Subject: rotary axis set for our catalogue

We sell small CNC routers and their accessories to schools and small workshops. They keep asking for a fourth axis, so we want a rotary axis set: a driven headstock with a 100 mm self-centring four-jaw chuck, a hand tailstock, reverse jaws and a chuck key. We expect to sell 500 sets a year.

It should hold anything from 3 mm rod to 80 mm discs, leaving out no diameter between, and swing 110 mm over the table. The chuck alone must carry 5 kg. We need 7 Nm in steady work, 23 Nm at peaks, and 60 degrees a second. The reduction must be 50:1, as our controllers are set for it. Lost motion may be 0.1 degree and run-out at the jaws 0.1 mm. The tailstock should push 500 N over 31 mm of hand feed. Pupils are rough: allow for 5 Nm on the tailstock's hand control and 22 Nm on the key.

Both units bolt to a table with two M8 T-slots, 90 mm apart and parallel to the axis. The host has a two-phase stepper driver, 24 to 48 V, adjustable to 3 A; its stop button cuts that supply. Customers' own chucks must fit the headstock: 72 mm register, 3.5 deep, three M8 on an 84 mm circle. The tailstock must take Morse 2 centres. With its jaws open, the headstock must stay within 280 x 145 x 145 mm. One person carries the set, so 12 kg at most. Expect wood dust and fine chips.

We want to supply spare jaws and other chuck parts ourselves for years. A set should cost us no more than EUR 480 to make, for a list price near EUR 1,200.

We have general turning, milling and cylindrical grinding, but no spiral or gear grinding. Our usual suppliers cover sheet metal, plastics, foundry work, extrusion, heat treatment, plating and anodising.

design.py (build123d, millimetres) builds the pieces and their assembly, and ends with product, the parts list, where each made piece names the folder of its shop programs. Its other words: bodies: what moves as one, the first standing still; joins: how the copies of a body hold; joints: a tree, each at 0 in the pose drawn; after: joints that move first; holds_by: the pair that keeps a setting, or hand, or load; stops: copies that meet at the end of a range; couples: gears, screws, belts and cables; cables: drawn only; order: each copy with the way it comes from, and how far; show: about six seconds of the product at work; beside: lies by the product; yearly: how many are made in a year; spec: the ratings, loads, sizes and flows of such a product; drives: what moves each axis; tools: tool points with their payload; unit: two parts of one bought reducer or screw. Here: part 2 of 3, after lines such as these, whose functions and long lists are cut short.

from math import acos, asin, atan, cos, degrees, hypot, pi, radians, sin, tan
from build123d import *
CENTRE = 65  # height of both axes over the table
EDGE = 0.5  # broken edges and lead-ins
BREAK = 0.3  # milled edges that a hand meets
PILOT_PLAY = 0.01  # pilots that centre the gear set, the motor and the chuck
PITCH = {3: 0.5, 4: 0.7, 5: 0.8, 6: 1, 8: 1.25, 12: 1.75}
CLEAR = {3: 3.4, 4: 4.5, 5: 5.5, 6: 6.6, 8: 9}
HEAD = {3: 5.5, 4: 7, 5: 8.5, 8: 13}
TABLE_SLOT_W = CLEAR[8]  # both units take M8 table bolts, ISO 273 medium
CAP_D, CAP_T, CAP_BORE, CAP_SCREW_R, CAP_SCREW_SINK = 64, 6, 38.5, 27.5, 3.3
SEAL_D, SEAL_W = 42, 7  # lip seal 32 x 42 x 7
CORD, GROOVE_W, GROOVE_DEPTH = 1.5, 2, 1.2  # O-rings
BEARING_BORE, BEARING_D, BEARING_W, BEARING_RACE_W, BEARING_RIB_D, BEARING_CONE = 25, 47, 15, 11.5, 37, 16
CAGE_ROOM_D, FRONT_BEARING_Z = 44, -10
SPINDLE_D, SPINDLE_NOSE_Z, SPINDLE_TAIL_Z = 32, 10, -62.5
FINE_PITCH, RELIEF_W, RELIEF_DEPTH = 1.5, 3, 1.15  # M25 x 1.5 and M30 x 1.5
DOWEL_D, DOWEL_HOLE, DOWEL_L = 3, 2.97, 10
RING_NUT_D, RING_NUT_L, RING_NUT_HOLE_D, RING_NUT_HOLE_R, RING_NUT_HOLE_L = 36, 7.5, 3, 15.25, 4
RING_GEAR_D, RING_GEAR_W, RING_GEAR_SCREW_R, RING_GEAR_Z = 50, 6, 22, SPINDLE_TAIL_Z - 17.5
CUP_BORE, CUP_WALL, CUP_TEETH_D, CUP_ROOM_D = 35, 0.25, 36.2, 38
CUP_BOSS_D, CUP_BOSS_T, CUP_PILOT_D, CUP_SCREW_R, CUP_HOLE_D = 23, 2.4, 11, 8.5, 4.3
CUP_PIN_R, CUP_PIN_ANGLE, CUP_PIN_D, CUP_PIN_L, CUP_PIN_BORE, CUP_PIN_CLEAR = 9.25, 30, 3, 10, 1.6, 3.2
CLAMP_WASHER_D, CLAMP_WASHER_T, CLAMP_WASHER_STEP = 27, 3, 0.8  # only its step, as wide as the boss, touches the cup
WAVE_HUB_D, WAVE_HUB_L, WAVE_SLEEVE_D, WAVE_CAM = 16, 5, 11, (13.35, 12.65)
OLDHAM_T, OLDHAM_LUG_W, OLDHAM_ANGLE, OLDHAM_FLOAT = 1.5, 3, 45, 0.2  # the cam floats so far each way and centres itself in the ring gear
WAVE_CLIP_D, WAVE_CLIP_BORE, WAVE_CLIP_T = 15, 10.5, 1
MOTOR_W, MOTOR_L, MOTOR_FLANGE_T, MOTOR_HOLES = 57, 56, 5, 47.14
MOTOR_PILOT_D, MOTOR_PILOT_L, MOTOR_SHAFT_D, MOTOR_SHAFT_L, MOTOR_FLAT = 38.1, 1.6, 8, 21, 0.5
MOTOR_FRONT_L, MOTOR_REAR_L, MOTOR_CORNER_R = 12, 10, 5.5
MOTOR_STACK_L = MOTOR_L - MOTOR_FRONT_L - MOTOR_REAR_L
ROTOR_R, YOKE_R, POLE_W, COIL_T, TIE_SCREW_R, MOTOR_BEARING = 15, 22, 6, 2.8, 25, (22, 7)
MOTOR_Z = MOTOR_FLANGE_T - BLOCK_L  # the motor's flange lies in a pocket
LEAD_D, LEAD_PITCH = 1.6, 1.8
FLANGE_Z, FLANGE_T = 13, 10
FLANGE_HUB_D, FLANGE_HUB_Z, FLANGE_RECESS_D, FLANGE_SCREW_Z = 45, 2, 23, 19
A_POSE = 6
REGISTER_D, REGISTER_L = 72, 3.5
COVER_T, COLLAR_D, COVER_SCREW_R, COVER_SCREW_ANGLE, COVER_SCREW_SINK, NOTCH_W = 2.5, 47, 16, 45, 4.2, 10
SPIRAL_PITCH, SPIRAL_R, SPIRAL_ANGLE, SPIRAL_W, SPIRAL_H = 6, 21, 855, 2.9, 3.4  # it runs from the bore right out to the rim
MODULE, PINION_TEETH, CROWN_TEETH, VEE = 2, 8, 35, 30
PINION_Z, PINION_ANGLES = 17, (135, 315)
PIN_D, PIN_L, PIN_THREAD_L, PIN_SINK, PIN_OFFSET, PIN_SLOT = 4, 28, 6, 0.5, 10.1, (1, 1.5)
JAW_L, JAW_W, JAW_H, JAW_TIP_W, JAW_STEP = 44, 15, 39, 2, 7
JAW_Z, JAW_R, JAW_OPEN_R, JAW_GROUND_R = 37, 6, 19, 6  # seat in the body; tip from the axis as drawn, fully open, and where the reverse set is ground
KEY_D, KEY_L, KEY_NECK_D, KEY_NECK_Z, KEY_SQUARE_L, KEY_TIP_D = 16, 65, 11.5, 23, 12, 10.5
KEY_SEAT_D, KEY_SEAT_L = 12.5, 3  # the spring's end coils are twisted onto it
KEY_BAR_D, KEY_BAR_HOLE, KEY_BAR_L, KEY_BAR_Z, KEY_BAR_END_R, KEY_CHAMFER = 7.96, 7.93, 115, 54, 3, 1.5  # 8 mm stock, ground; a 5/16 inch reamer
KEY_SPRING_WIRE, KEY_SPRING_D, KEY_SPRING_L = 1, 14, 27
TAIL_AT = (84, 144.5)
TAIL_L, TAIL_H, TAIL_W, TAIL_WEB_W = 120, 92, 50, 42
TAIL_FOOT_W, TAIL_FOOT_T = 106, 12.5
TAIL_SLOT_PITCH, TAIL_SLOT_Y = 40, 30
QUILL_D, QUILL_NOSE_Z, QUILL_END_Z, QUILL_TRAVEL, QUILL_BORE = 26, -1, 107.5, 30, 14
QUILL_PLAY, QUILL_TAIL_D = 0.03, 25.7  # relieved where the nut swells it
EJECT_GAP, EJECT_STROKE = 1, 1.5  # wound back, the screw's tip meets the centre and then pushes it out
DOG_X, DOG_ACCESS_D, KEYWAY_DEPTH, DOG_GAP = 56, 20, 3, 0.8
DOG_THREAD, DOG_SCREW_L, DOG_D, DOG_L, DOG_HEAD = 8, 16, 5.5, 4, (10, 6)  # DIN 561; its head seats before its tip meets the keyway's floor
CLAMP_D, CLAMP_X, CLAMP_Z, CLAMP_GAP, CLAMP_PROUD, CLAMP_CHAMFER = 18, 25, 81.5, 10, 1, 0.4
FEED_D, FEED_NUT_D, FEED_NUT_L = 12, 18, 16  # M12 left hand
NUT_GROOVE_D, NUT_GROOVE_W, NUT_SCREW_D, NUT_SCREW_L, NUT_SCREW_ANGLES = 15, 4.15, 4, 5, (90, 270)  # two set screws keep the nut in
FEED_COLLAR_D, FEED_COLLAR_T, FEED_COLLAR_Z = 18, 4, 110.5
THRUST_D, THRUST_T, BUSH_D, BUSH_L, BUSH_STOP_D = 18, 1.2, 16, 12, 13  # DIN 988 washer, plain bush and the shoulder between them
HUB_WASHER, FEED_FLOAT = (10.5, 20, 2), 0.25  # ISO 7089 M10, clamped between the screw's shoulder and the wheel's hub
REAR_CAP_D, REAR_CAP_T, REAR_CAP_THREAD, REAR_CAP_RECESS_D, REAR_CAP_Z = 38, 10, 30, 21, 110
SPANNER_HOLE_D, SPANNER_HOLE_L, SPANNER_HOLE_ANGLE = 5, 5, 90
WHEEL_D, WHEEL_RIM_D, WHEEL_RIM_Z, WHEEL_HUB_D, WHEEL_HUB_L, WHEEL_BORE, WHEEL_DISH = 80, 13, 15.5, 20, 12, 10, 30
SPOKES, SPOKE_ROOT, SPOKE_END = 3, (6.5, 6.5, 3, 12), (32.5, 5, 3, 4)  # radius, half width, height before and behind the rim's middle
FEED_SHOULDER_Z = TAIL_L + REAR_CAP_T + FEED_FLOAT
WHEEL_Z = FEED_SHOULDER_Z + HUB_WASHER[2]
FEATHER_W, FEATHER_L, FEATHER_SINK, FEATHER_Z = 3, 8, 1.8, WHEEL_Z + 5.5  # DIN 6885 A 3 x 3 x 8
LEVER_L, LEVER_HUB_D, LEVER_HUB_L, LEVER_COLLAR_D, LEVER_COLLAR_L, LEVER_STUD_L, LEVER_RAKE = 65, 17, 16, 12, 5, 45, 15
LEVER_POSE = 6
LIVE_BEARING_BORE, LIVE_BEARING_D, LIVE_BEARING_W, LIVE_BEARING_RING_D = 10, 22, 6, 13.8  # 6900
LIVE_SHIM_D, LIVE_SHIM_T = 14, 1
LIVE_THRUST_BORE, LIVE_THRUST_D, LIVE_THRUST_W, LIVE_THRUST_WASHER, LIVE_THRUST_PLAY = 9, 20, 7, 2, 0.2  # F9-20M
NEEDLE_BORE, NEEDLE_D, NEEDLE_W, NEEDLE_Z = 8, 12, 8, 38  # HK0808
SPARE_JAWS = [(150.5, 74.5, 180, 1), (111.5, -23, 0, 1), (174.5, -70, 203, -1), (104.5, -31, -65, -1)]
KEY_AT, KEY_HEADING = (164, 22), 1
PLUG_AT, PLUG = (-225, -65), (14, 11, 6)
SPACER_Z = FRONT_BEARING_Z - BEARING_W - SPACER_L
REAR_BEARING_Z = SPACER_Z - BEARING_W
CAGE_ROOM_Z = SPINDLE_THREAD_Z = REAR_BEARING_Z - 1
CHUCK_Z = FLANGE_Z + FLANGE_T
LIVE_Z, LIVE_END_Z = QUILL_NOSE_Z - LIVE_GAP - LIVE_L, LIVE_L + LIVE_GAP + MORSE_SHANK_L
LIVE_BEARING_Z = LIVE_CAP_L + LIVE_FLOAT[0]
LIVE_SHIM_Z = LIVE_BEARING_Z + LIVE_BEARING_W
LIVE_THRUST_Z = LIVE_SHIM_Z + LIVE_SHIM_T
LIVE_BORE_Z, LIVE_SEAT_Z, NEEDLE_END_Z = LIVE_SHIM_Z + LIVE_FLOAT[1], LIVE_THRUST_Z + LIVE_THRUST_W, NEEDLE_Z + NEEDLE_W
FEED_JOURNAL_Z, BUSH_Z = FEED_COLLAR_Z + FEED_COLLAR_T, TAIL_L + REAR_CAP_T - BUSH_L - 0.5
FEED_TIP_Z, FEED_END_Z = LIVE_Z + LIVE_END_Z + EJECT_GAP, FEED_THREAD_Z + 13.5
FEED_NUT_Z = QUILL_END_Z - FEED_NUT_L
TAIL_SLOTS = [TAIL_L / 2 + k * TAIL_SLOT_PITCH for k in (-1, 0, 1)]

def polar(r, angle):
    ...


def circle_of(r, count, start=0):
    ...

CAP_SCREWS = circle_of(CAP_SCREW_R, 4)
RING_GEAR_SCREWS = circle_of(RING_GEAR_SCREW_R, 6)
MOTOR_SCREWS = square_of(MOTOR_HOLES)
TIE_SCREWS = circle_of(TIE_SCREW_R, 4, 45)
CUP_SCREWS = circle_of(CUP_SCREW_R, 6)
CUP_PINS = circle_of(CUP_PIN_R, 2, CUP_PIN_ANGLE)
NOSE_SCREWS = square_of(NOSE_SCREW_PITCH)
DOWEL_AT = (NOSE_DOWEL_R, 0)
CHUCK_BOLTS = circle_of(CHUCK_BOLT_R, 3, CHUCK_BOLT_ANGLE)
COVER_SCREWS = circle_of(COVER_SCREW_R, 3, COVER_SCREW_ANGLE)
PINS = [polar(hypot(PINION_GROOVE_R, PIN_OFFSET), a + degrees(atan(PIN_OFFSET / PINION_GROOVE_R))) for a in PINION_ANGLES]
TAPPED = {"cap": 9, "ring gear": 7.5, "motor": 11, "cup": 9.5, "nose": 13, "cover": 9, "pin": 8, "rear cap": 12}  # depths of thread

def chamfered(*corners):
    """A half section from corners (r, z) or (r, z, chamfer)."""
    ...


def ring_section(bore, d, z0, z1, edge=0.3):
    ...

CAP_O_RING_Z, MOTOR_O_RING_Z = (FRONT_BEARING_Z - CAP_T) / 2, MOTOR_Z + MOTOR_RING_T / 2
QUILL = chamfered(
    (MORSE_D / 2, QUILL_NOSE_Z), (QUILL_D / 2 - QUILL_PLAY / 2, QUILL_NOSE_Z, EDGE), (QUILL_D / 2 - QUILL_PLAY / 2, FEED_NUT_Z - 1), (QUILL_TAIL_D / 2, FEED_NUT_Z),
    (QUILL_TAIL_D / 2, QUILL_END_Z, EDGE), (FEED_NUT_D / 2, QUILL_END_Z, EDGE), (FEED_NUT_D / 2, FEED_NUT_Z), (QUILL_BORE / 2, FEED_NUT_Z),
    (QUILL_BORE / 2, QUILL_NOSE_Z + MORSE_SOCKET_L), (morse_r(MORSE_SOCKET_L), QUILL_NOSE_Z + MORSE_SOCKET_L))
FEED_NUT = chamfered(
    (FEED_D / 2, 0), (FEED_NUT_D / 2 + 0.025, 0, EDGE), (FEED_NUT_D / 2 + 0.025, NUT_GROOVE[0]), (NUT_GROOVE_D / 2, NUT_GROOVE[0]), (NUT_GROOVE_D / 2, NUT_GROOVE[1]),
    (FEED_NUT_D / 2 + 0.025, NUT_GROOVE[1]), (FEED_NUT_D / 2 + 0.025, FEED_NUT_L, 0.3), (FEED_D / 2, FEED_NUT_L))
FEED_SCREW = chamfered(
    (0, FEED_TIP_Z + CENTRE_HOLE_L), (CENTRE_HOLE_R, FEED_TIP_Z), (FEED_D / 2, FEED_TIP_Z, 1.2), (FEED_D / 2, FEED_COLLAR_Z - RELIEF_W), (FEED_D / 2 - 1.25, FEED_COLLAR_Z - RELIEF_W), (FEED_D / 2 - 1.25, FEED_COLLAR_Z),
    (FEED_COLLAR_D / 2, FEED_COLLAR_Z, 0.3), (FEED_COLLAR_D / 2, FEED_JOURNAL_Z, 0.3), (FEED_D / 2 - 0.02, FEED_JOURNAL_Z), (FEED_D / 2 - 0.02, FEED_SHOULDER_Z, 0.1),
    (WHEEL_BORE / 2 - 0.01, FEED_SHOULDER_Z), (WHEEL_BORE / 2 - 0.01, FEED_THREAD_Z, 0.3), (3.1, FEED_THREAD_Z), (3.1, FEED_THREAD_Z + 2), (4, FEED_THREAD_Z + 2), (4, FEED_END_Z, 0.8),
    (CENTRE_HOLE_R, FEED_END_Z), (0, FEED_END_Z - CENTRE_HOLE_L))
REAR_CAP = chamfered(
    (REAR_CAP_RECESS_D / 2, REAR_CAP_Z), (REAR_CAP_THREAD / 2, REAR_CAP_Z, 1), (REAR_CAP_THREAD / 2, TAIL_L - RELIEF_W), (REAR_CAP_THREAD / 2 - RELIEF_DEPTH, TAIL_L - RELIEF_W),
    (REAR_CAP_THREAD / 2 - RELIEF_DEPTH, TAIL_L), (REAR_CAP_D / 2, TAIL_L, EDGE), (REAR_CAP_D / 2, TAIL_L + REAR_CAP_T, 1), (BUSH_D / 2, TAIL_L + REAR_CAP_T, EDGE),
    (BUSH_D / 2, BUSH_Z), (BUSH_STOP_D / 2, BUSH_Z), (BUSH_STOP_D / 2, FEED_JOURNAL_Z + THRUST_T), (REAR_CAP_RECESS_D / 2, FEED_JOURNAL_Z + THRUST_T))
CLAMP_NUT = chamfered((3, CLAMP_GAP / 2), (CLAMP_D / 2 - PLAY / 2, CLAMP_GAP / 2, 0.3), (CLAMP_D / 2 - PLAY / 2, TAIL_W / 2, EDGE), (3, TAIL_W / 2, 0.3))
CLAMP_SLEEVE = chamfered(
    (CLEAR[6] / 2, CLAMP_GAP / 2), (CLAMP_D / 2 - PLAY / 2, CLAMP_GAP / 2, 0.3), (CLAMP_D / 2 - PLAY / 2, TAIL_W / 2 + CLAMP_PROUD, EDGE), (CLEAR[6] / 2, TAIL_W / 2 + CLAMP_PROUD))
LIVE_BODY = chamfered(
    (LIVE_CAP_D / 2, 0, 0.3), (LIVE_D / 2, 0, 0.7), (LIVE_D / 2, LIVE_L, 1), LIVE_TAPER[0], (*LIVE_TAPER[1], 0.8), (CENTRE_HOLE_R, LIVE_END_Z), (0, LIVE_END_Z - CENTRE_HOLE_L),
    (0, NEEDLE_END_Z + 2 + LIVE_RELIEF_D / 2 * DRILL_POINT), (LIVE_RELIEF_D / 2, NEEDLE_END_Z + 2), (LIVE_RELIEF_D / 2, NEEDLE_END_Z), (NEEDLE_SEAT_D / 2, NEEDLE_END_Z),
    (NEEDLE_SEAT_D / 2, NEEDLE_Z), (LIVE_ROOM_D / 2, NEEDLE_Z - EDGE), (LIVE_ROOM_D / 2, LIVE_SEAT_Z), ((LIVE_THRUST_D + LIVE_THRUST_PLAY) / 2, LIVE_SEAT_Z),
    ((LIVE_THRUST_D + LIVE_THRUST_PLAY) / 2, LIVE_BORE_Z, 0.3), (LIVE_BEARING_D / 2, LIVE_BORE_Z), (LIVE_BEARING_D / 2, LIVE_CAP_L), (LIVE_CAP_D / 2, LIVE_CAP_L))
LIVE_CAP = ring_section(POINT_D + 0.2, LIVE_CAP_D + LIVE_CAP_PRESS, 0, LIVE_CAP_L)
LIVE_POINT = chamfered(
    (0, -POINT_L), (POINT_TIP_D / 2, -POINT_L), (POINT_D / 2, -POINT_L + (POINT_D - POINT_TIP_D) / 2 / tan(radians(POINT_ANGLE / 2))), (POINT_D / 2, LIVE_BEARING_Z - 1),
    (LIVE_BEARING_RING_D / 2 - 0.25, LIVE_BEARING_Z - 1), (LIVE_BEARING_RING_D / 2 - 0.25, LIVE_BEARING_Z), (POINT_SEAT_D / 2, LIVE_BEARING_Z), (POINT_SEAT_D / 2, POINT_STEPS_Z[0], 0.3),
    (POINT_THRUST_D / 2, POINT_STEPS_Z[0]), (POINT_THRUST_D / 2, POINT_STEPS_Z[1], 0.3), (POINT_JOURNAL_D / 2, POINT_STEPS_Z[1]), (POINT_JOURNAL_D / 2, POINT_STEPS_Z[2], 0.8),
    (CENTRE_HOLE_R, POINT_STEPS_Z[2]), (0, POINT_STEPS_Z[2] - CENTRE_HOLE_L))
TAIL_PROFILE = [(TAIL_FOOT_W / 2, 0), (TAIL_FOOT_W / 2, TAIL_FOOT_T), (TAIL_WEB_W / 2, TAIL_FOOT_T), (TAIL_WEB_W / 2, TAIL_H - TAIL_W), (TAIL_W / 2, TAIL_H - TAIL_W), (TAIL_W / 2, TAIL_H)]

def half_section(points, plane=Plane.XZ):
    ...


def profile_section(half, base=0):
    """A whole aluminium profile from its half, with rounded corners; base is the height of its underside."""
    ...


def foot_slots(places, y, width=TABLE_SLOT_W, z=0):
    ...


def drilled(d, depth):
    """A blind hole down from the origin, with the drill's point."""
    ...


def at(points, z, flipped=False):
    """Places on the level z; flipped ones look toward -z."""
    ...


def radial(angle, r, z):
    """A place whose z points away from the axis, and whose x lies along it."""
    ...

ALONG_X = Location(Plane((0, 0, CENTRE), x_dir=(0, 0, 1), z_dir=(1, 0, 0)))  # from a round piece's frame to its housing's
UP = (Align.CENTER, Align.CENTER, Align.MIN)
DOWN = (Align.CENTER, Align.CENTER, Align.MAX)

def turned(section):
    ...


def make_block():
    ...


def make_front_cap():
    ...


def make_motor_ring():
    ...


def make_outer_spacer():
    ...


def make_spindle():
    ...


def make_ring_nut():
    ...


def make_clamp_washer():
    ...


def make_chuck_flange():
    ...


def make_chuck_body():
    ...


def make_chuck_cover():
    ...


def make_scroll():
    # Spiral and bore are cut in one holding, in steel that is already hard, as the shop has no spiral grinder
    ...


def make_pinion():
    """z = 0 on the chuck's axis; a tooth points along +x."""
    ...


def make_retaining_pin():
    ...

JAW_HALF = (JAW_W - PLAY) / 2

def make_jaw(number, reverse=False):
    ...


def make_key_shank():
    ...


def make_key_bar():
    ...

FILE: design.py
def make_key_spring():
    """It grips the seat on the key's neck, and pushes the key out of the socket when the hand lets go."""
    with BuildPart() as spring:
        Cylinder(KEY_SPRING_D / 2, KEY_SPRING_L, align=UP)
        Hole(KEY_SPRING_D / 2 - KEY_SPRING_WIRE)
        with Locations((0, 0, KEY_SPRING_L)):  # as fitted: the seat opens the end coils by 0.5
            Cylinder(KEY_SEAT_D / 2 - 0.025, KEY_SEAT_L + 2, align=DOWN, mode=Mode.SUBTRACT)
    return spring.part


# ---------------------------------------------------------------- tailstock

ACROSS = Location(Plane((CLAMP_X, 0, CLAMP_Z), x_dir=(0, 0, -1), z_dir=(0, 1, 0)))  # the clamp's axis; x points down at the quill
DOG_SEAT_Z = CENTRE - QUILL_D / 2 + KEYWAY_DEPTH - DOG_GAP - DOG_SCREW_L
KEYWAY_BACK = EJECT_GAP + EJECT_STROKE + 0.5
KEYWAY_W, KEYWAY_L, KEYWAY_Z = DOG_D + 0.1, KEYWAY_BACK + QUILL_TRAVEL + DOG_D, DOG_X + (QUILL_TRAVEL - KEYWAY_BACK) / 2
NUT_SCREW_Z = FEED_NUT_Z + FEED_NUT_L / 2


def make_tailstock_body():
    with BuildPart() as body:
        extrude(profile_section(TAIL_PROFILE), amount=TAIL_L, dir=(1, 0, 0))
        # Broken edges: both ends, the base, and the slots' tops, undersides and mouths
        chamfer(body.faces().filter_by(Plane.YZ).edges() + body.edges().filter_by(Axis.X).group_by(Axis.Z)[0], BREAK)
        extrude(foot_slots(TAIL_SLOTS, TAIL_SLOT_Y), amount=TAIL_FOOT_T + 1, mode=Mode.SUBTRACT)
        for z, amount in ((TAIL_FOOT_T - BREAK, BREAK), (BREAK, -BREAK)):
            extrude(foot_slots(TAIL_SLOTS, TAIL_SLOT_Y, z=z), amount=amount, taper=-45, mode=Mode.SUBTRACT)
        with BuildSketch():
            with Locations(*[(x, side * TAIL_FOOT_W / 2) for x in TAIL_SLOTS for side in (-1, 1)]):
                RegularPolygon(TABLE_SLOT_W / 2 + BREAK, 4)
        extrude(amount=TAIL_FOOT_T, mode=Mode.SUBTRACT)
        with Locations(ALONG_X):
            Cylinder(QUILL_D / 2, TAIL_L, align=UP, mode=Mode.SUBTRACT)
            with Locations((0, 0, TAIL_L)):  # M30 x 1.5 for the rear cap
                Cylinder(REAR_CAP_THREAD / 2, TAPPED["rear cap"], align=DOWN, mode=Mode.SUBTRACT)
                Cylinder((REAR_CAP_THREAD - FINE_PITCH) / 2, TAPPED["rear cap"] + 3 * FINE_PITCH, align=DOWN, mode=Mode.SUBTRACT)
        with Locations(*[ACROSS * Rot(flip, 0, 0) * Pos(0, 0, TAIL_W / 2) for flip in (0, 180)]):
            CounterSinkHole(CLAMP_D / 2, CLAMP_D / 2 + CLAMP_CHAMFER, TAIL_W, 90)
        with Locations(*at([(DOG_X, 0)], 0, True)):  # the dog screw goes in from below
            CounterSinkHole(DOG_ACCESS_D / 2, DOG_ACCESS_D / 2 + BREAK, DOG_SEAT_Z, 90)
            Cylinder(DOG_THREAD / 2, CENTRE, align=DOWN, mode=Mode.SUBTRACT)
    return body.part


def make_quill():
    with BuildPart() as quill:
        revolve(half_section(QUILL), Axis.Z)
        with BuildSketch(Plane(radial(180, QUILL_D / 2 - KEYWAY_DEPTH, KEYWAY_Z))):  # its rear end stops the quill
            SlotOverall(KEYWAY_L, KEYWAY_W)
        extrude(amount=KEYWAY_DEPTH, mode=Mode.SUBTRACT)
        with Locations(radial(NUT_SCREW_ANGLES[0], 0, NUT_SCREW_Z)):  # M4 through both walls
            Hole(NUT_SCREW_D / 2)
    return quill.part


def make_feed_nut():
    return turned(FEED_NUT)


def make_feed_screw():
    with BuildPart() as screw:
        revolve(half_section(FEED_SCREW), Axis.Z)
        with BuildSketch(Plane(radial(0, WHEEL_BORE / 2 - FEATHER_SINK, FEATHER_Z))):
            SlotOverall(FEATHER_L, FEATHER_W)
        extrude(amount=FEATHER_W, mode=Mode.SUBTRACT)
    return screw.part


def make_rear_cap():
    with BuildPart() as cap:
        revolve(half_section(REAR_CAP), Axis.Z)
        with Locations(*[radial(SPANNER_HOLE_ANGLE + a, REAR_CAP_D / 2, TAIL_L + REAR_CAP_T / 2) for a in (0, 180)]):  # for a hook spanner
            add(drilled(SPANNER_HOLE_D, SPANNER_HOLE_L), mode=Mode.SUBTRACT)
    return cap.part


def wheel_spoke():
    """Half ellipses on both sides of the rim's middle, deeper toward the hub."""
    with BuildPart() as spoke:
        for r, half, before, behind in (SPOKE_ROOT, SPOKE_END):
            with BuildSketch(Plane((r, 0, WHEEL_RIM_Z), x_dir=(0, 1, 0), z_dir=(1, 0, 0))):
                with BuildLine():
                    Spline((half, 0), (0, before), (-half, 0), tangents=((-0.15, 1), (-0.15, -1)))
                    Spline((-half, 0), (0, -behind), (half, 0), tangents=((0.15, -1), (0.15, 1)))
                make_face()
        loft()
    return spoke.part


def wheel_casting(stock=0):
    """The handwheel as cast, before its face is dished; stock lengthens the hub."""
    draft, low, high = tan(radians(2)), -stock, WHEEL_RIM_Z + WHEEL_RIM_D / 2
    with BuildPart() as casting:
        revolve(half_section([(0, low), (WHEEL_HUB_D / 2 - (WHEEL_RIM_Z - low) * draft, low), (WHEEL_HUB_D / 2, WHEEL_RIM_Z),
                              (WHEEL_HUB_D / 2 - (high - WHEEL_RIM_Z) * draft, high), (0, high)]), Axis.Z)
        with Locations((0, 0, WHEEL_RIM_Z)):
            Torus((WHEEL_D - WHEEL_RIM_D) / 2, WHEEL_RIM_D / 2)
        with PolarLocations(0, SPOKES, 180 / SPOKES):
            add(wheel_spoke())
    return casting.part


def wheel_dish(top):
    """The hollow that is turned for the nut, up to the level top."""
    return [(0, WHEEL_HUB_L), (WHEEL_HUB_D / 2, WHEEL_HUB_L), (WHEEL_HUB_D / 2 + (top - WHEEL_HUB_L) / tan(radians(WHEEL_DISH)), top), (0, top)]


WHEEL_KEYWAY_R, WHEEL_KEYWAY_W = WHEEL_BORE / 2 + FEATHER_W - FEATHER_SINK + 0.2, FEATHER_W + 0.04  # D10


def make_handwheel():
    with BuildPart() as wheel:
        add(wheel_casting())
        revolve(half_section(wheel_dish(WHEEL_RIM_Z + WHEEL_RIM_D)), Axis.Z, mode=Mode.SUBTRACT)
        with Locations(Rot(180, 0, 0)):
            CounterSinkHole(WHEEL_BORE / 2, WHEEL_BORE / 2 + EDGE, WHEEL_HUB_L, 90)
        Box(WHEEL_KEYWAY_R, WHEEL_KEYWAY_W, WHEEL_HUB_L, align=(Align.MIN, Align.CENTER, Align.MIN), mode=Mode.SUBTRACT)
    return wheel.part


def clamp_piece(section):
    """A brass plug with a seat that matches the quill; z = 0 over the quill's axis."""
    with BuildPart() as piece:
        revolve(half_section(section), Axis.Z)
        with Locations((CLAMP_Z - CENTRE, 0, 0)):
            Cylinder((QUILL_D - QUILL_PLAY) / 2, 2 * CLAMP_D, rotation=(90, 0, 0), mode=Mode.SUBTRACT)
    return piece.part


def make_clamp_nut():
    return clamp_piece(CLAMP_NUT)


def make_clamp_sleeve():
    return clamp_piece(CLAMP_SLEEVE)


def make_centre_body():
    return turned(LIVE_BODY)


def make_centre_cap():
    return turned(LIVE_CAP)


def make_centre_point():
    return turned(LIVE_POINT)


# ---------------------------------------------------------------- bought parts


def make_ring(bore, d, width):
    with BuildPart() as ring:
        Cylinder(d / 2, width, align=UP)
        Hole(bore / 2)
    return ring.part


def make_cap_screw(d, length):
    with BuildPart() as screw:
        revolve(half_section(chamfered((0, -length), (d / 2, -length, 0.1 * d), (d / 2, 0), (HEAD[d] / 2, 0), (HEAD[d] / 2, d, 0.1 * d), (0, d))), Axis.Z)
        with BuildSketch(Plane.XY.offset(d)):
            RegularPolygon({3: 2.5, 4: 3, 5: 4, 8: 6}[d] / 2, 6, major_radius=False)
        extrude(amount=-0.55 * d, mode=Mode.SUBTRACT)
    return screw.part


def make_dog_screw():
    shoulder = DOG_L - DOG_SCREW_L
    with BuildPart() as screw:
        revolve(half_section([(0, -DOG_SCREW_L), (DOG_D / 2, -DOG_SCREW_L), (DOG_D / 2, shoulder), (DOG_THREAD / 2, shoulder), (DOG_THREAD / 2, 0), (0, 0)]), Axis.Z)
        with BuildSketch():
            RegularPolygon(DOG_HEAD[0] / 2, 6, major_radius=False)
        extrude(amount=DOG_HEAD[1])
    return screw.part


def make_set_screw(d, length):
    with BuildPart() as screw:
        revolve(half_section(chamfered((0, -length), (d / 2, -length, 0.12 * d), (d / 2, 0), (0, 0))), Axis.Z)
        with BuildSketch():
            RegularPolygon(d / 4, 6, major_radius=False)
        extrude(amount=-0.52 * d, mode=Mode.SUBTRACT)
    return screw.part


def make_lock_nut():
    with BuildPart() as nut:
        with BuildSketch():
            RegularPolygon(6.5, 6, major_radius=False)
        extrude(amount=6.8)
        revolve(half_section(chamfered((4, 0), (7.6, 0, 1), (7.6, 6.8, 1), (4, 6.8))), Axis.Z, mode=Mode.INTERSECT)
        revolve(half_section([(4, 6.8), (6.1, 6.8), (5.2, 9.2), (4, 9.2)]), Axis.Z)  # the nylon ring's collar
    return nut.part


def make_dowel():
    return turned(chamfered((0, 0), (DOWEL_D / 2, 0, 0.3), (DOWEL_D / 2, DOWEL_L, 0.3), (0, DOWEL_L)))


def make_spring_pin():
    """As fitted: its holes squeeze it from about 3.2 across."""
    r = CUP_PIN_D / 2 + 0.02
    # Its coils are drawn as one wall
    return turned(chamfered((CUP_PIN_BORE / 2, 0), (r, 0, 0.3), (r, CUP_PIN_L, 0.3), (CUP_PIN_BORE / 2, CUP_PIN_L)))


def make_feather_key():
    with BuildPart() as key:
        with BuildSketch():
            SlotOverall(FEATHER_L, FEATHER_W)
        extrude(amount=FEATHER_W)
    return key.part


def raceway(gap=0):
    """The cone in which a spindle bearing's rollers run, from its wide end; z = 0 on the inner ring's back face."""
    return [(CAGE_ROOM_D / 2 - gap - run * tan(radians(BEARING_CONE)), BEARING_RACE_W - BEARING_W - run) for run in (0, BEARING_RACE_W)]


def make_spindle_bearing_inner_ring():
    """With its rollers and cage."""
    return turned(chamfered((BEARING_BORE / 2, 0, 0.6), (BEARING_RIB_D / 2, 0), (BEARING_RIB_D / 2, -2), *raceway(0.05), (BEARING_BORE / 2, -BEARING_W, 0.3)))


def make_spindle_bearing_outer_ring():
    return turned(chamfered(*raceway(), (BEARING_D / 2, -BEARING_W, 0.6), (BEARING_D / 2, BEARING_RACE_W - BEARING_W, 0.3)))


def make_o_ring(bore):
    with BuildPart() as ring:
        Torus((bore + CORD) / 2, CORD / 2)
    return ring.part


def make_lip_seal():
    """The lip points at the bearings; the rubber jacket is 0.2 over its bore."""
    shaft, outside = SPINDLE_D / 2 - 0.1, SEAL_D / 2 + 0.1
    return turned([(outside, -SEAL_W), (outside, 0), (shaft + 1, 0), (shaft + 1, -3.5), (shaft, -5), (shaft + 0.8, -6), (shaft + 2.2, -6), (shaft + 2.2, -1.5), (outside - 1.3, -1.5), (outside - 1.3, -SEAL_W)])


def make_ring_gear():
    with BuildPart() as gear:
        revolve(half_section(ring_section(CUP_TEETH_D + 0.1, RING_GEAR_D - PILOT_PLAY, RING_GEAR_Z - RING_GEAR_W, RING_GEAR_Z)), Axis.Z)
        with Locations(*at(RING_GEAR_SCREWS, RING_GEAR_Z)):
            Hole(CLEAR[3] / 2)
    return gear.part


def make_flexspline():
    # 100 teeth, which the cam presses into the ring gear's 102 at two places; drawn smooth and round
    floor, mouth, wall = SPINDLE_TAIL_Z - CUP_BOSS_T, RING_GEAR_Z - RING_GEAR_W, CUP_BORE / 2 + CUP_WALL
    with BuildPart() as cup:
        revolve(half_section([
            (CUP_PILOT_D / 2, SPINDLE_TAIL_Z), (CUP_BOSS_D / 2, SPINDLE_TAIL_Z), (CUP_BOSS_D / 2, floor + 0.3), (wall, floor + 0.3), (wall, mouth + 9), (CUP_TEETH_D / 2, mouth + 8),
            (CUP_TEETH_D / 2, mouth), (CUP_BORE / 2, mouth), (CUP_BORE / 2, floor), (CUP_PILOT_D / 2, floor)]), Axis.Z)
        with Locations(*at(CUP_SCREWS, SPINDLE_TAIL_Z)):
            Hole(CUP_HOLE_D / 2)
        with Locations(*at(CUP_PINS, SPINDLE_TAIL_Z)):
            Hole((CUP_PIN_D + PILOT_PLAY) / 2)
    return cup.part


WAVE_Z = RING_GEAR_Z - RING_GEAR_W
OLDHAM_Z = WAVE_Z - OLDHAM_T
SET_SCREW_Z, SHAFT_END_Z = OLDHAM_Z - WAVE_HUB_L / 2, MOTOR_Z + MOTOR_SHAFT_L


def oldham_bar(z, angle, play=0):
    """A pair of the Oldham ring's lugs, or with play the slot that they slide in."""
    with BuildSketch(Plane.XY.offset(z)) as bar:
        Rectangle(WAVE_HUB_D + 4 * OLDHAM_FLOAT, OLDHAM_LUG_W + play, rotation=angle)
        Circle(WAVE_SLEEVE_D / 2, mode=Mode.SUBTRACT)
    return bar.sketch


def make_wave_hub():
    """The motor's shaft bottoms in it, which sets the cam's place in the flexspline."""
    sleeve, clip = WAVE_SLEEVE_D / 2, RING_GEAR_Z + WAVE_CLIP_T
    with BuildPart() as hub:
        revolve(half_section(chamfered(
            (MOTOR_SHAFT_D / 2, OLDHAM_Z - WAVE_HUB_L, 0.3), (WAVE_HUB_D / 2, OLDHAM_Z - WAVE_HUB_L, 0.3), (WAVE_HUB_D / 2, OLDHAM_Z), (sleeve, OLDHAM_Z), (sleeve, RING_GEAR_Z),
            (WAVE_CLIP_BORE / 2, RING_GEAR_Z), (WAVE_CLIP_BORE / 2, clip), (sleeve, clip), (sleeve, SHAFT_END_Z + 1, EDGE), (0, SHAFT_END_Z + 1), (0, SHAFT_END_Z), (MOTOR_SHAFT_D / 2, SHAFT_END_Z))), Axis.Z)
        extrude(oldham_bar(OLDHAM_Z, OLDHAM_ANGLE, PILOT_PLAY), amount=-OLDHAM_T, mode=Mode.SUBTRACT)
        with Locations(*[radial(a, 0, SET_SCREW_Z) for a in (0, 90)]):
            Cylinder(1.5, WAVE_HUB_D, align=UP, mode=Mode.SUBTRACT)
    return hub.part


def make_oldham_ring():
    with BuildPart() as ring:
        with Locations((0, 0, OLDHAM_Z)):
            Cylinder(WAVE_HUB_D / 2, OLDHAM_T, align=UP)
        extrude(oldham_bar(OLDHAM_Z, OLDHAM_ANGLE), amount=-OLDHAM_T)
        extrude(oldham_bar(WAVE_Z, OLDHAM_ANGLE + 90), amount=OLDHAM_T)
        with Locations((0, 0, OLDHAM_Z - OLDHAM_T)):
            Cylinder(WAVE_HUB_D / 2, 3 * OLDHAM_T, align=UP, mode=Mode.INTERSECT)
            Hole(WAVE_SLEEVE_D / 2 + OLDHAM_FLOAT)
    return ring.part


def make_wave_generator():
    """The oval cam; only the Oldham ring drives it."""
    with BuildPart() as cam:
        with BuildSketch(Plane.XY.offset(WAVE_Z)):
            Ellipse(*WAVE_CAM)
            Circle(WAVE_SLEEVE_D / 2 + OLDHAM_FLOAT, mode=Mode.SUBTRACT)
        extrude(amount=RING_GEAR_W)
        extrude(oldham_bar(WAVE_Z, OLDHAM_ANGLE + 90, PILOT_PLAY), amount=OLDHAM_T, mode=Mode.SUBTRACT)
    return cam.part


def make_wave_bearing():
    """The thin bearing on the oval cam: two races and 17 balls."""
    race, outside = 0.8, CUP_BORE / 2 - 0.03
    with BuildPart() as bearing:
        with BuildSketch(Plane.XY.offset(WAVE_Z)):
            Circle(outside)
            Circle(outside - race, mode=Mode.SUBTRACT)
            Ellipse(*[r + race for r in WAVE_CAM])
            Ellipse(*WAVE_CAM, mode=Mode.SUBTRACT)
        extrude(amount=RING_GEAR_W)
        with Locations(*at(circle_of((outside + sum(WAVE_CAM) / 2) / 2, 17), WAVE_Z + RING_GEAR_W / 2)):
            Sphere(2)
    return bearing.part


def motor_outline(z):
    """The 57 square with its corners notched for the mounting screws."""
    with BuildSketch(Plane.XY.offset(z)) as outline:
        Rectangle(MOTOR_W, MOTOR_W)
        with GridLocations(MOTOR_HOLES + 10, MOTOR_HOLES + 10, 2, 2):
            RectangleRounded(10 + 2 * MOTOR_CORNER_R, 10 + 2 * MOTOR_CORNER_R, MOTOR_CORNER_R, mode=Mode.SUBTRACT)
        chamfer(outline.vertices().filter_by(lambda v: max(abs(v.X), abs(v.Y)) > MOTOR_W / 2 - 0.01), 1.2)
    return outline.sketch


def motor_cap_room(z, way):
    """The hollow for the coils' ends and a bearing, from the stack's face z."""
    d, width = MOTOR_BEARING
    steps = [(0, 0), (YOKE_R + 0.5, 0), (YOKE_R + 0.5, 3.5), (d / 2 + 2, 3.5), (d / 2 + 2, 1.5), (d / 2, 1.5), (d / 2, 1.5 + width), (0, 1.5 + width)]
    return half_section([(r, z + way * depth) for r, depth in steps])


def make_motor_front_cap():
    with BuildPart() as cap:
        extrude(motor_outline(0), amount=-MOTOR_FRONT_L)
        with BuildSketch():
            RectangleRounded(MOTOR_W, MOTOR_W, MOTOR_CORNER_R - 0.5)
        extrude(amount=-MOTOR_FLANGE_T)
        Cylinder(MOTOR_PILOT_D / 2 - 0.015, MOTOR_PILOT_L, align=UP)
        revolve(motor_cap_room(-MOTOR_FRONT_L, 1), Axis.Z, mode=Mode.SUBTRACT)
        Hole(MOTOR_SHAFT_D / 2 + 0.5)
        with Locations(*MOTOR_SCREWS):
            Hole(2.6)
        with Locations(*at(TIE_SCREWS, -MOTOR_FRONT_L)):
            Cylinder(1.5, 7, align=UP, mode=Mode.SUBTRACT)
    return cap.part


def make_motor_stator():
    with BuildPart() as stator:
        with BuildSketch(Plane.XY.offset(-MOTOR_FRONT_L)):
            add(motor_outline(0))
            Circle(YOKE_R, mode=Mode.SUBTRACT)
            with PolarLocations(YOKE_R - 3, 8):  # poles
                Rectangle(8, POLE_W)
            with PolarLocations(ROTOR_R + 0.5, 8):  # pole shoes
                Rectangle(3, 10)
            Circle(ROTOR_R + 0.15, mode=Mode.SUBTRACT)
            with Locations(*TIE_SCREWS):
                Circle(1.6, mode=Mode.SUBTRACT)
        extrude(amount=-MOTOR_STACK_L)
    return stator.part


def make_motor_coil():
    with BuildPart() as coil:
        with BuildSketch(Plane(radial(0, ROTOR_R + 2.2, -MOTOR_FRONT_L - MOTOR_STACK_L / 2))):
            RectangleRounded(MOTOR_STACK_L + 2 * COIL_T, POLE_W + 2 * COIL_T, COIL_T)
            Rectangle(MOTOR_STACK_L, POLE_W, mode=Mode.SUBTRACT)
        extrude(amount=3.9)
    return coil.part


LEAD_Z = -MOTOR_L + MOTOR_REAR_L / 2 + 1


def make_motor_rear_cap():
    with BuildPart() as cap:
        extrude(motor_outline(-MOTOR_L), amount=MOTOR_REAR_L)
        chamfer(cap.faces().sort_by(Axis.Z)[0].edges(), 0.8)
        revolve(motor_cap_room(MOTOR_REAR_L - MOTOR_L, -1), Axis.Z, mode=Mode.SUBTRACT)
        with Locations(*at(TIE_SCREWS, -MOTOR_L, True)):
            CounterBoreHole(1.6, 2.6, 3)
        with Locations(radial(180, YOKE_R - 3, LEAD_Z)):  # the leads leave underneath
            Box(5, 11, MOTOR_W, align=UP, mode=Mode.SUBTRACT)
    return cap.part


def make_motor_grommet():
    with BuildPart() as grommet:
        with Locations(radial(180, MOTOR_W / 2 - 4, LEAD_Z)):
            Box(5, 11, 4, align=UP)
        with Locations(radial(180, MOTOR_W / 2, LEAD_Z)):
            Box(7, 13, 2, align=UP)
            Box(LEAD_D + 0.3, 4 * LEAD_PITCH + 0.3, 12, mode=Mode.SUBTRACT)
    return grommet.part


def make_motor_tie_screw():
    length = MOTOR_L - MOTOR_FRONT_L + 3
    with BuildPart() as screw:
        revolve(half_section(chamfered((0, -length), (1.5, -length), (1.5, 0), (2.5, 0), (2.5, 2.2, 0.6), (0, 2.2))), Axis.Z)
        with Locations((0, 0, 2.2)), PolarLocations(0, 2, 0, 180):
            Box(3, 0.7, 1.3, align=DOWN, mode=Mode.SUBTRACT)
    return screw.part


def make_motor_rotor():
    """Two halves of 50 teeth, half a tooth apart, on both sides of the magnet."""
    middle = -MOTOR_FRONT_L - MOTOR_STACK_L / 2
    with BuildPart() as rotor:
        with Locations((0, 0, MOTOR_SHAFT_L)):
            Cylinder(MOTOR_SHAFT_D / 2, MOTOR_SHAFT_L + MOTOR_L - 2, align=DOWN)
        with Locations((MOTOR_SHAFT_D - MOTOR_FLAT, 0, MOTOR_SHAFT_L)):
            Box(MOTOR_SHAFT_D, MOTOR_SHAFT_D, MOTOR_SHAFT_L - 3, align=DOWN, mode=Mode.SUBTRACT)
        with Locations((0, 0, middle)):
            Cylinder(ROTOR_R - 1.5, 3)
            Cylinder(5.5, MOTOR_STACK_L + 3)
        for way in (1, -1):
            with BuildSketch(Plane.XY.offset(middle + 1.5 * way)):
                Circle(ROTOR_R)
                with PolarLocations(ROTOR_R, 50, 1.8 * way):
                    Rectangle(1.6, 1.1, mode=Mode.SUBTRACT)
            extrude(amount=way * (MOTOR_STACK_L / 2 - 2))
    return rotor.part

def make_plug():
    """Four poles in a row, with two ribs that key it; the leads enter at x = 0."""
    with BuildPart() as plug:
        Box(*PLUG, align=(Align.MAX, Align.CENTER, Align.MIN))
        with Locations(*[(-PLUG[0], y, PLUG[2]) for y in (-3, 3)]):
            Box(8, 1, 1, align=(Align.MIN, Align.CENTER, Align.MIN))
        with Locations(*[(-PLUG[0], 2.5 * k - 3.75, PLUG[2] / 2) for k in range(4)]):
            Box(12, 1.2, 1.2, mode=Mode.SUBTRACT)
    return plug.part


LEVER_TOP = LEVER_COLLAR_L + LEVER_HUB_L


def make_lever_stud():
    return turned(chamfered((0, -LEVER_STUD_L), (3, -LEVER_STUD_L, 0.6), (3, 0), (LEVER_COLLAR_D / 2, 0), (LEVER_COLLAR_D / 2, LEVER_COLLAR_L + 4), (0, LEVER_COLLAR_L + 4)))


def make_lever_handle():
    root = LEVER_TOP - 7
    with BuildPart() as handle:
        revolve(half_section([(0, LEVER_COLLAR_L), (LEVER_HUB_D / 2, LEVER_COLLAR_L), (LEVER_HUB_D / 2 - 1, LEVER_TOP), (0, LEVER_TOP)]), Axis.Z)
        fillet(handle.edges().filter_by(GeomType.CIRCLE).sort_by(Axis.Z)[-1], 2)
        for x, width, thick in ((2, 13, 10), (LEVER_L, 9, 6)):
            with BuildSketch(Plane((x, 0, root + x * tan(radians(LEVER_RAKE))), x_dir=(0, 1, 0), z_dir=(1, 0, 0))):
                RectangleRounded(width, thick, 2)
        loft()
        fillet(handle.faces().sort_by(Axis.X)[-1].edges(), 1)
        Cylinder(LEVER_COLLAR_D / 2, LEVER_COLLAR_L + 4, align=UP, mode=Mode.SUBTRACT)
        with Locations((0, 0, LEVER_TOP)):
            CounterBoreHole(2, 4.3, 2)
    return handle.part


def make_lever_screw():
    with BuildPart() as screw:
        revolve(half_section(chamfered((0, LEVER_COLLAR_L + 4), (2, LEVER_COLLAR_L + 4), (2, LEVER_TOP - 2), (4.2, LEVER_TOP - 2), (4.2, LEVER_TOP + 1, 1), (0, LEVER_TOP + 1))), Axis.Z)
        with Locations((0, 0, LEVER_TOP + 1)), PolarLocations(0, 2, 45, 180):
            Box(4.5, 1, 2, align=DOWN, mode=Mode.SUBTRACT)
    return screw.part


# ---------------------------------------------------------------- assembly

head = ALONG_X
motor = head * Pos(0, 0, MOTOR_Z)
spin = head * Rot(0, 0, A_POSE)
chuck = spin * Pos(0, 0, CHUCK_Z)
pinions = [chuck * radial(a, 0, PINION_Z) * Rot(0, 0, k * 180 / PINION_TEETH) for k, a in enumerate(PINION_ANGLES)]
jaws = [chuck * Rot(0, 0, 90 * k) * Pos(JAW_R, 0, JAW_Z) for k in range(4)]
tail = Pos(*TAIL_AT, 0)
barrel = tail * ALONG_X
live = barrel * Pos(0, 0, LIVE_Z)
clamp = tail * ACROSS
lever = clamp * Pos(0, 0, TAIL_W / 2 + CLAMP_PROUD) * Rot(0, 0, -LEVER_POSE)
spares = [Pos(x, y, JAW_HALF) * Rot(0, 0, heading) * Location(Plane((0, 0, 0), x_dir=(0, up, 0), z_dir=(1, 0, 0))) for x, y, heading, up in SPARE_JAWS]
key_roll = degrees(asin((KEY_D - KEY_BAR_D) / 2 / (KEY_BAR_L / 2 - 1)))
key = Pos(*KEY_AT, KEY_D / 2) * Rot(0, 0, KEY_HEADING) * Location(Plane.YZ) * Rot(0, 0, key_roll)
bearing_places = [Pos(0, 0, FRONT_BEARING_Z), Pos(0, 0, REAR_BEARING_Z) * Rot(180, 0, 0)]
motor_bearing_places = (-MOTOR_FRONT_L + 1.5, MOTOR_REAR_L - MOTOR_L - 1.5 - MOTOR_BEARING[1])

if __name__ == "__main__":
    m3x10, m3x12, m4x10, m4x12, m5x14, m5x20, m8x20 = [make_cap_screw(*size) for size in ((3, 10), (3, 12), (4, 10), (4, 12), (5, 14), (5, 20), (8, 20))]
    inner_ring, outer_ring, spring_pin = make_spindle_bearing_inner_ring(), make_spindle_bearing_outer_ring(), make_spring_pin()
    motor_bearing, coil, tie_screw, set_screw = make_ring(MOTOR_SHAFT_D + 0.04, *MOTOR_BEARING), make_motor_coil(), make_motor_tie_screw(), make_set_screw(3, 4)
    pinion, retaining_pin, nut_screw = make_pinion(), make_retaining_pin(), make_set_screw(NUT_SCREW_D, NUT_SCREW_L)
    assembly = Compound(children=[
        Pos(0, 0, 0) * make_block(),  # Block-1
        *[head * place * outer_ring for place in bearing_places],  # Spindle bearing outer ring
        *[head * place * inner_ring for place in bearing_places],  # Spindle bearing inner ring
        head * Pos(0, 0, SPACER_Z) * make_outer_spacer(),  # Outer spacer-1
        head * make_front_cap(),  # Front cap-1
        head * make_lip_seal(),  # Lip seal-1
        head * Pos(0, 0, CAP_O_RING_Z) * make_o_ring(44),  # Cap O-ring-1
        *[head * place * m3x10 for place in at(CAP_SCREWS, -CAP_SCREW_SINK)],  # Cap screw
        spin * make_spindle(),  # Spindle-1
        spin * Pos(0, 0, REAR_BEARING_Z - RING_NUT_L) * make_ring_nut(),  # Ring nut-1
        spin * make_flexspline(),  # Flexspline-1
        spin * Pos(0, 0, SPINDLE_TAIL_Z - CUP_BOSS_T - CLAMP_WASHER_T) * make_clamp_washer(),  # Clamp washer-1
        *[spin * place * m4x12 for place in at(CUP_SCREWS, SPINDLE_TAIL_Z - CUP_BOSS_T - CLAMP_WASHER_T, True)],  # Flexspline screw
        head * make_ring_gear(),  # Ring gear-1
        *[head * place * m3x12 for place in at(RING_GEAR_SCREWS, WAVE_Z, True)],  # Ring gear screw
        head * make_wave_hub(),  # Wave hub-1
        head * make_oldham_ring(),  # Oldham ring-1
        head * make_wave_generator(),  # Wave generator-1
        head * Pos(0, 0, RING_GEAR_Z) * make_ring(WAVE_CLIP_BORE, WAVE_CLIP_D, WAVE_CLIP_T),  # Wave clip-1
        head * make_wave_bearing(),  # Wave bearing-1
        *[head * radial(a, MOTOR_SHAFT_D / 2 - flat + 4, SET_SCREW_Z) * set_screw for a, flat in ((0, MOTOR_FLAT), (90, 0))],  # Set screw
        head * make_motor_ring(),  # Motor ring-1
        head * Pos(0, 0, MOTOR_O_RING_Z) * make_o_ring(53),  # Motor O-ring-1
        head * Pos(0, 0, MOTOR_Z + GROOVE_DEPTH / 2) * make_o_ring(44),  # Face O-ring-1
        motor * make_motor_front_cap(),  # Motor front cap-1
        motor * make_motor_stator(),  # Motor stator-1
        *[motor * Rot(0, 0, 45 * k) * coil for k in range(8)],  # Motor coil
        motor * make_motor_rear_cap(),  # Motor rear cap-1
        motor * make_motor_grommet(),  # Motor grommet-1
        *[motor * Pos(0, 0, z) * motor_bearing for z in motor_bearing_places],  # Motor bearing
        *[motor * place * tie_screw for place in at(TIE_SCREWS, 3 - MOTOR_L, True)],  # Motor tie screw
        motor * make_motor_rotor(),  # Motor rotor-1
        *[motor * place * m5x14 for place in at(MOTOR_SCREWS, -MOTOR_FLANGE_T, True)],  # Motor screw
        Pos(*PLUG_AT, 0) * make_plug(),  # Motor plug-1
        *[spin * place * spring_pin for place in at(CUP_PINS, SPINDLE_TAIL_Z - CUP_PIN_L / 2)],  # Spring pin
        spin * Pos(*DOWEL_AT, SPINDLE_NOSE_Z - DOWEL_L / 2) * make_dowel(),  # Dowel-1
        spin * make_chuck_flange(),  # Chuck flange-1
        *[spin * place * m5x20 for place in at(NOSE_SCREWS, FLANGE_SCREW_Z)],  # Flange screw
        *[spin * place * m8x20 for place in at(CHUCK_BOLTS, FLANGE_Z, True)],  # Chuck bolt
        chuck * make_chuck_body(),  # Chuck body-1
        chuck * make_scroll(),  # Scroll-1
        *[place * pinion for place in pinions],  # Pinion
        *[chuck * place * retaining_pin for place in at(PINS, PIN_SINK)],  # Retaining pin
        chuck * make_chuck_cover(),  # Chuck cover-1
        *[chuck * place * m4x10 for place in at(COVER_SCREWS, REGISTER_L + COVER_SCREW_SINK, True)],  # Cover screw
        jaws[0] * make_jaw(1),  # Jaw 1-1
        jaws[1] * make_jaw(2),  # Jaw 2-1
        jaws[2] * make_jaw(3),  # Jaw 3-1
        jaws[3] * make_jaw(4),  # Jaw 4-1
        tail * make_tailstock_body(),  # Tailstock body-1
        barrel * make_quill(),  # Quill-1
        barrel * Pos(0, 0, FEED_NUT_Z) * make_feed_nut(),  # Feed nut-1
        *[barrel * radial(a, NUT_GROOVE_D / 2 + NUT_SCREW_L, NUT_SCREW_Z) * nut_screw for a in NUT_SCREW_ANGLES],  # Nut screw
        tail * at([(DOG_X, 0)], DOG_SEAT_Z, True)[0] * make_dog_screw(),  # Dog screw-1
        barrel * make_feed_screw(),  # Feed screw-1
        barrel * Pos(0, 0, FEED_JOURNAL_Z) * make_ring(FEED_D + 0.1, THRUST_D, THRUST_T),  # Thrust washer-1
        barrel * Pos(0, 0, FEED_SHOULDER_Z) * make_ring(*HUB_WASHER),  # Hub washer-1
        barrel * make_rear_cap(),  # Rear cap-1
        barrel * Pos(0, 0, BUSH_Z) * make_ring(FEED_D, BUSH_D + 0.04, BUSH_L),  # Bush-1
        barrel * radial(0, WHEEL_BORE / 2 - FEATHER_SINK, FEATHER_Z) * make_feather_key(),  # Feather key-1
        barrel * Pos(0, 0, WHEEL_Z) * make_handwheel(),  # Handwheel-1
        barrel * Pos(0, 0, WHEEL_Z + WHEEL_HUB_L) * make_ring(8.4, 16, 1.6),  # Wheel washer-1
        barrel * Pos(0, 0, WHEEL_Z + WHEEL_HUB_L + 1.6) * make_lock_nut(),  # Wheel nut-1
        clamp * Rot(180, 0, 0) * make_clamp_nut(),  # Clamp nut-1
        clamp * make_clamp_sleeve(),  # Clamp sleeve-1
        lever * make_lever_stud(),  # Lever stud-1
        lever * make_lever_handle(),  # Lever handle-1
        lever * make_lever_screw(),  # Lever screw-1
        live * make_centre_body(),  # Centre body-1
        live * Pos(0, 0, LIVE_BEARING_Z) * make_ring(LIVE_BEARING_RING_D + 0.5, LIVE_BEARING_D, LIVE_BEARING_W),  # Centre bearing outer ring-1
        live * Pos(0, 0, LIVE_BEARING_Z) * make_ring(LIVE_BEARING_BORE, LIVE_BEARING_RING_D, LIVE_BEARING_W),  # Centre bearing inner ring-1
        live * Pos(0, 0, LIVE_SHIM_Z) * make_ring(LIVE_BEARING_BORE + 0.1, LIVE_SHIM_D, LIVE_SHIM_T),  # Centre shim-1
        live * Pos(0, 0, LIVE_THRUST_Z) * make_ring(LIVE_THRUST_BORE, LIVE_THRUST_D - LIVE_THRUST_PLAY, LIVE_THRUST_W - LIVE_THRUST_WASHER),  # Thrust bearing shaft ring-1
        live * Pos(0, 0, LIVE_SEAT_Z - LIVE_THRUST_WASHER) * make_ring(LIVE_THRUST_BORE + LIVE_THRUST_PLAY, LIVE_THRUST_D, LIVE_THRUST_WASHER),  # Thrust bearing housing ring-1
        live * Pos(0, 0, NEEDLE_Z) * make_ring(NEEDLE_BORE + 0.025, NEEDLE_D, NEEDLE_W),  # Needle bearing-1
        live * make_centre_point(),  # Centre point-1
        live * make_centre_cap(),  # Centre cap-1
        spares[0] * make_jaw(1, True),  # Reverse jaw 1-1
        spares[1] * make_jaw(2, True),  # Reverse jaw 2-1
        spares[2] * make_jaw(3, True),  # Reverse jaw 3-1
        spares[3] * make_jaw(4, True),  # Reverse jaw 4-1
        key * make_key_shank(),  # Key shank-1
        key * radial(0, 0, KEY_BAR_Z) * make_key_bar(),  # Key bar-1
        key * Pos(0, 0, KEY_NECK_Z - KEY_SPRING_L) * make_key_spring(),  # Key spring-1
    ])


def point(place, *local):
    return [round(v, 3) for v in (place * Pos(*local)).position]


def way(place, *local):
    return [round(v, 6) for v in (place * Pos(*local)).position - place.position]


def copies(name, count):
    return [f"{name}-{k + 1}" for k in range(count)]


def made(name, material, finish, **more):
    return {name: {"folder": name.lower().replace(" ", "_"), "material": material, "finish": finish, **more}}


def thread(male, d, pitch, start, end):
    return {"male": male, "d": d, "pitch": pitch, "from": list(start), "to": list(end)}


def put(names, direction, travel):
    return {"put": [names] if isinstance(names, str) else names, "from": direction, "travel": travel}


def lead(k, colour):
    """A motor lead, from the grommet under the rear cap over the table to the plug."""
    x, y, sag = MOTOR_Z + LEAD_Z, (k - 1.5) * LEAD_PITCH, (k - 1.5) * 2
    return {"d": LEAD_D, "finish": f"{colour} plastic", "through": [
        ["frame", [x, y, CENTRE - MOTOR_W / 2 + 4], [0, 0, -1]],
        ["frame", [x, y, CENTRE - MOTOR_W / 2 - 3], [0, 0, -1]],
        ["frame", [x - 9, y - 3, 26], [-0.8, -0.55, 0.1]],
        ["frame", [x - 26, y - 21, 28 + sag / 3], [-0.7, -0.7, -0.1]],
        ["frame", [x - 39, y - 39, 20 - sag / 3], [-0.55, -0.7, -0.45]],
        ["frame", [PLUG_AT[0] + 14, PLUG_AT[1] + 2.5 * (k - 1.5) + 2, PLUG[2] / 2 + 1], [-1, -0.3, -0.2]],
        ["frame", [PLUG_AT[0], PLUG_AT[1] + 2.5 * (k - 1.5), PLUG[2] / 2], [-1, 0, 0]]]}


ALUMINIUM, CASE_STEEL, C45, ALLOY_STEEL = "aluminium 6061-T6", "case-hardening steel 16MnCr5", "steel C45", "alloy steel 42CrMo4"
HARD_STEEL = "wear steel 450 HB"  # about 45 HRC as sold
MATT = "#d9dad6 anodised aluminium"
STEPPER = "stepper motor NEMA 23, 57 x 56, 1.8 deg, 2 phases 3 A, 1.2 Nm"
GEAR_SET = "strain wave reducer component set, size 14, 50:1, with Oldham hub, 7 Nm rated, 23 Nm peak"
SPINDLE_BEARING = "tapered roller bearing 32005 X, 25x47x15"
THRUST_BEARING = "thrust ball bearing F9-20M, 9x20x7, 3.5 kN static"
LEVER = "adjustable clamp lever 65 mm with stud M6x45"
FRONT, REAR, NEAR, FAR = [1, 0, 0], [-1, 0, 0], [0, -1, 0], [0, 1, 0]
MOTOR_PARTS = ["Motor front cap-1", "Motor stator-1", "Motor rear cap-1", "Motor grommet-1", "Motor rotor-1", *copies("Motor coil", 8), *copies("Motor bearing", 2), *copies("Motor tie screw", 4)]
WAVE_PARTS = ["Wave hub-1", "Oldham ring-1", "Wave generator-1", "Wave clip-1", "Wave bearing-1"]
LEVER_PARTS = ["Lever stud-1", "Lever handle-1", "Lever screw-1"]
SPARES = [f"Reverse jaw {n}-1" for n in range(1, 5)]
JAW_RANGE = (JAW_TIP_W / 2 - JAW_R, JAW_OPEN_R - JAW_R)
QUILL_RANGE = (-EJECT_GAP, QUILL_TRAVEL)
KEY_TURNS = 360 / SPIRAL_PITCH * CROWN_TEETH / PINION_TEETH  # degrees of the key for each mm of a jaw
WHEEL_TURNS = 360 / PITCH[FEED_D]  # degrees of the handwheel for each mm of the quill

product = {
    "name": "CNC rotary fourth axis 50:1 with four-jaw chuck and tailstock",
    "yearly": 500,
    "pieces": {
        **made("Block", ALUMINIUM, MATT),
        **made("Front cap", ALUMINIUM, MATT),
        **made("Motor ring", ALUMINIUM, MATT),
        **made("Outer spacer", C45, "steel"),
        **made("Spindle", ALLOY_STEEL, "steel", threads=[thread(True, BEARING_BORE, FINE_PITCH, (0, 0, SPINDLE_TAIL_Z), (0, 0, SPINDLE_THREAD_Z))]),
        **made("Ring nut", C45, "blackened steel", threads=[thread(False, BEARING_BORE, FINE_PITCH, (0, 0, 0), (0, 0, RING_NUT_L - 1))]),
        **made("Clamp washer", C45, "blackened steel"),
        **made("Chuck flange", C45, "steel"),
        **made("Chuck body", "cast iron", "steel", threads=[thread(False, 5, PITCH[5], (*p, 0), (*p, TAPPED["pin"])) for p in PINS]),
        **made("Scroll", HARD_STEEL, "blackened steel"),
        **made("Pinion", CASE_STEEL, "blackened steel"),
        **made("Retaining pin", C45, "blackened steel", threads=[thread(True, 5, PITCH[5], (0, 0, 0), (0, 0, PIN_THREAD_L))]),
        **made("Chuck cover", "cast iron", "cast iron"),
        **{name: piece for kind in ("Jaw", "Reverse jaw") for n in range(1, 5) for name, piece in made(f"{kind} {n}", CASE_STEEL, "steel").items()},
        **made("Key shank", ALLOY_STEEL, "blackened steel"),
        **made("Key bar", C45, "blackened steel"),
        **made("Key spring", "spring steel", "blackened steel"),
        **made("Tailstock body", ALUMINIUM, MATT, threads=[thread(False, REAR_CAP_THREAD, FINE_PITCH, (TAIL_L, 0, CENTRE), (TAIL_L - TAPPED["rear cap"], 0, CENTRE))]),
        **made("Quill", ALLOY_STEEL, "steel", threads=[
            thread(False, NUT_SCREW_D, PITCH[NUT_SCREW_D], (*polar(QUILL_TAIL_D / 2, a), NUT_SCREW_Z), (*polar(FEED_NUT_D / 2, a), NUT_SCREW_Z)) for a in NUT_SCREW_ANGLES]),
        **made("Feed nut", "phosphor bronze", "bronze", threads=[thread(False, FEED_D, PITCH[FEED_D], (0, 0, 0), (0, 0, FEED_NUT_L))]),
        **made("Feed screw", C45, "steel", threads=[thread(True, FEED_D, PITCH[FEED_D], (0, 0, FEED_TIP_Z), (0, 0, FEED_COLLAR_Z - RELIEF_W))]),
        **made("Rear cap", ALUMINIUM, "aluminium", threads=[thread(True, REAR_CAP_THREAD, FINE_PITCH, (0, 0, REAR_CAP_Z), (0, 0, TAIL_L - RELIEF_W))]),
        **made("Handwheel", "aluminium A356", "aluminium"),
        **made("Clamp nut", "brass C360", "brass", threads=[thread(False, 6, PITCH[6], (0, 0, CLAMP_GAP / 2), (0, 0, TAIL_W / 2))]),
        **made("Clamp sleeve", "brass C360", "brass"),
        **made("Centre body", ALLOY_STEEL, "steel"),
        **made("Centre point", "bearing steel 100Cr6", "steel"),
        **made("Centre cap", "free-cutting steel 11SMnPb30", "steel"),
        "Spindle bearing outer ring": {"bought": SPINDLE_BEARING, "material": "steel", "finish": "steel", "grams": 38},
        "Spindle bearing inner ring": {"bought": SPINDLE_BEARING, "material": "steel", "finish": "steel", "grams": 74},
        "Centre bearing outer ring": {"bought": "BEARING 6900"},
        "Centre bearing inner ring": {"bought": "BEARING 6900"},
        "Thrust bearing shaft ring": {"bought": THRUST_BEARING, "material": "steel", "finish": "steel", "grams": 5.5},
        "Thrust bearing housing ring": {"bought": THRUST_BEARING, "material": "steel", "finish": "steel", "grams": 3.5},
        "Needle bearing": {"bought": "drawn cup needle roller bearing HK0808, 8x12x8", "material": "steel", "finish": "steel", "grams": 2.7},
        "Centre shim": {"bought": "hardened shim washer 10x14x1", "material": "steel", "finish": "steel", "grams": 0.6},
        "Lip seal": {"bought": "radial shaft seal 32x42x7 NBR", "material": "rubber NBR", "finish": "black rubber", "grams": 8},
        "Cap O-ring": {"bought": "ORING 44x1.5", "material": "rubber NBR"},
        "Face O-ring": {"bought": "ORING 44x1.5", "material": "rubber NBR"},
        "Motor O-ring": {"bought": "ORING 53x1.5", "material": "rubber NBR"},
        "Ring gear": {"bought": GEAR_SET, "material": "steel", "finish": "steel", "grams": 40},
        "Flexspline": {"bought": GEAR_SET, "material": "steel", "finish": "steel", "grams": 12},
        "Wave hub": {"bought": GEAR_SET, "material": "steel", "finish": "steel", "grams": 11,
                     "threads": [thread(False, 3, PITCH[3], (*polar(MOTOR_SHAFT_D / 2, a), SET_SCREW_Z), (*polar(WAVE_HUB_D / 2, a), SET_SCREW_Z)) for a in (0, 90)]},
        "Oldham ring": {"bought": GEAR_SET, "material": "steel", "finish": "steel", "grams": 1.5},
        "Wave generator": {"bought": GEAR_SET, "material": "steel", "finish": "steel", "grams": 20},
        "Wave clip": {"bought": GEAR_SET, "material": "steel", "finish": "blackened steel", "grams": 0.5},
        "Wave bearing": {"bought": GEAR_SET, "material": "steel", "finish": "steel", "grams": 12},
        "Motor front cap": {"bought": STEPPER, "material": "aluminium", "finish": "aluminium", "grams": 70},
        "Motor stator": {"bought": STEPPER, "material": "steel", "finish": "black paint", "grams": 300},
        "Motor coil": {"bought": STEPPER, "material": "copper", "finish": "copper", "grams": 8},
        "Motor rear cap": {"bought": STEPPER, "material": "aluminium", "finish": "aluminium", "grams": 55},
        "Motor grommet": {"bought": STEPPER, "material": "rubber", "finish": "black rubber", "grams": 1},
        "Motor bearing": {"bought": STEPPER, "material": "steel", "finish": "steel", "grams": 12},
        "Motor tie screw": {"bought": STEPPER, "material": "steel", "finish": "zinc steel", "grams": 3},
        "Motor rotor": {"bought": STEPPER, "material": "steel", "finish": "steel", "grams": 185},
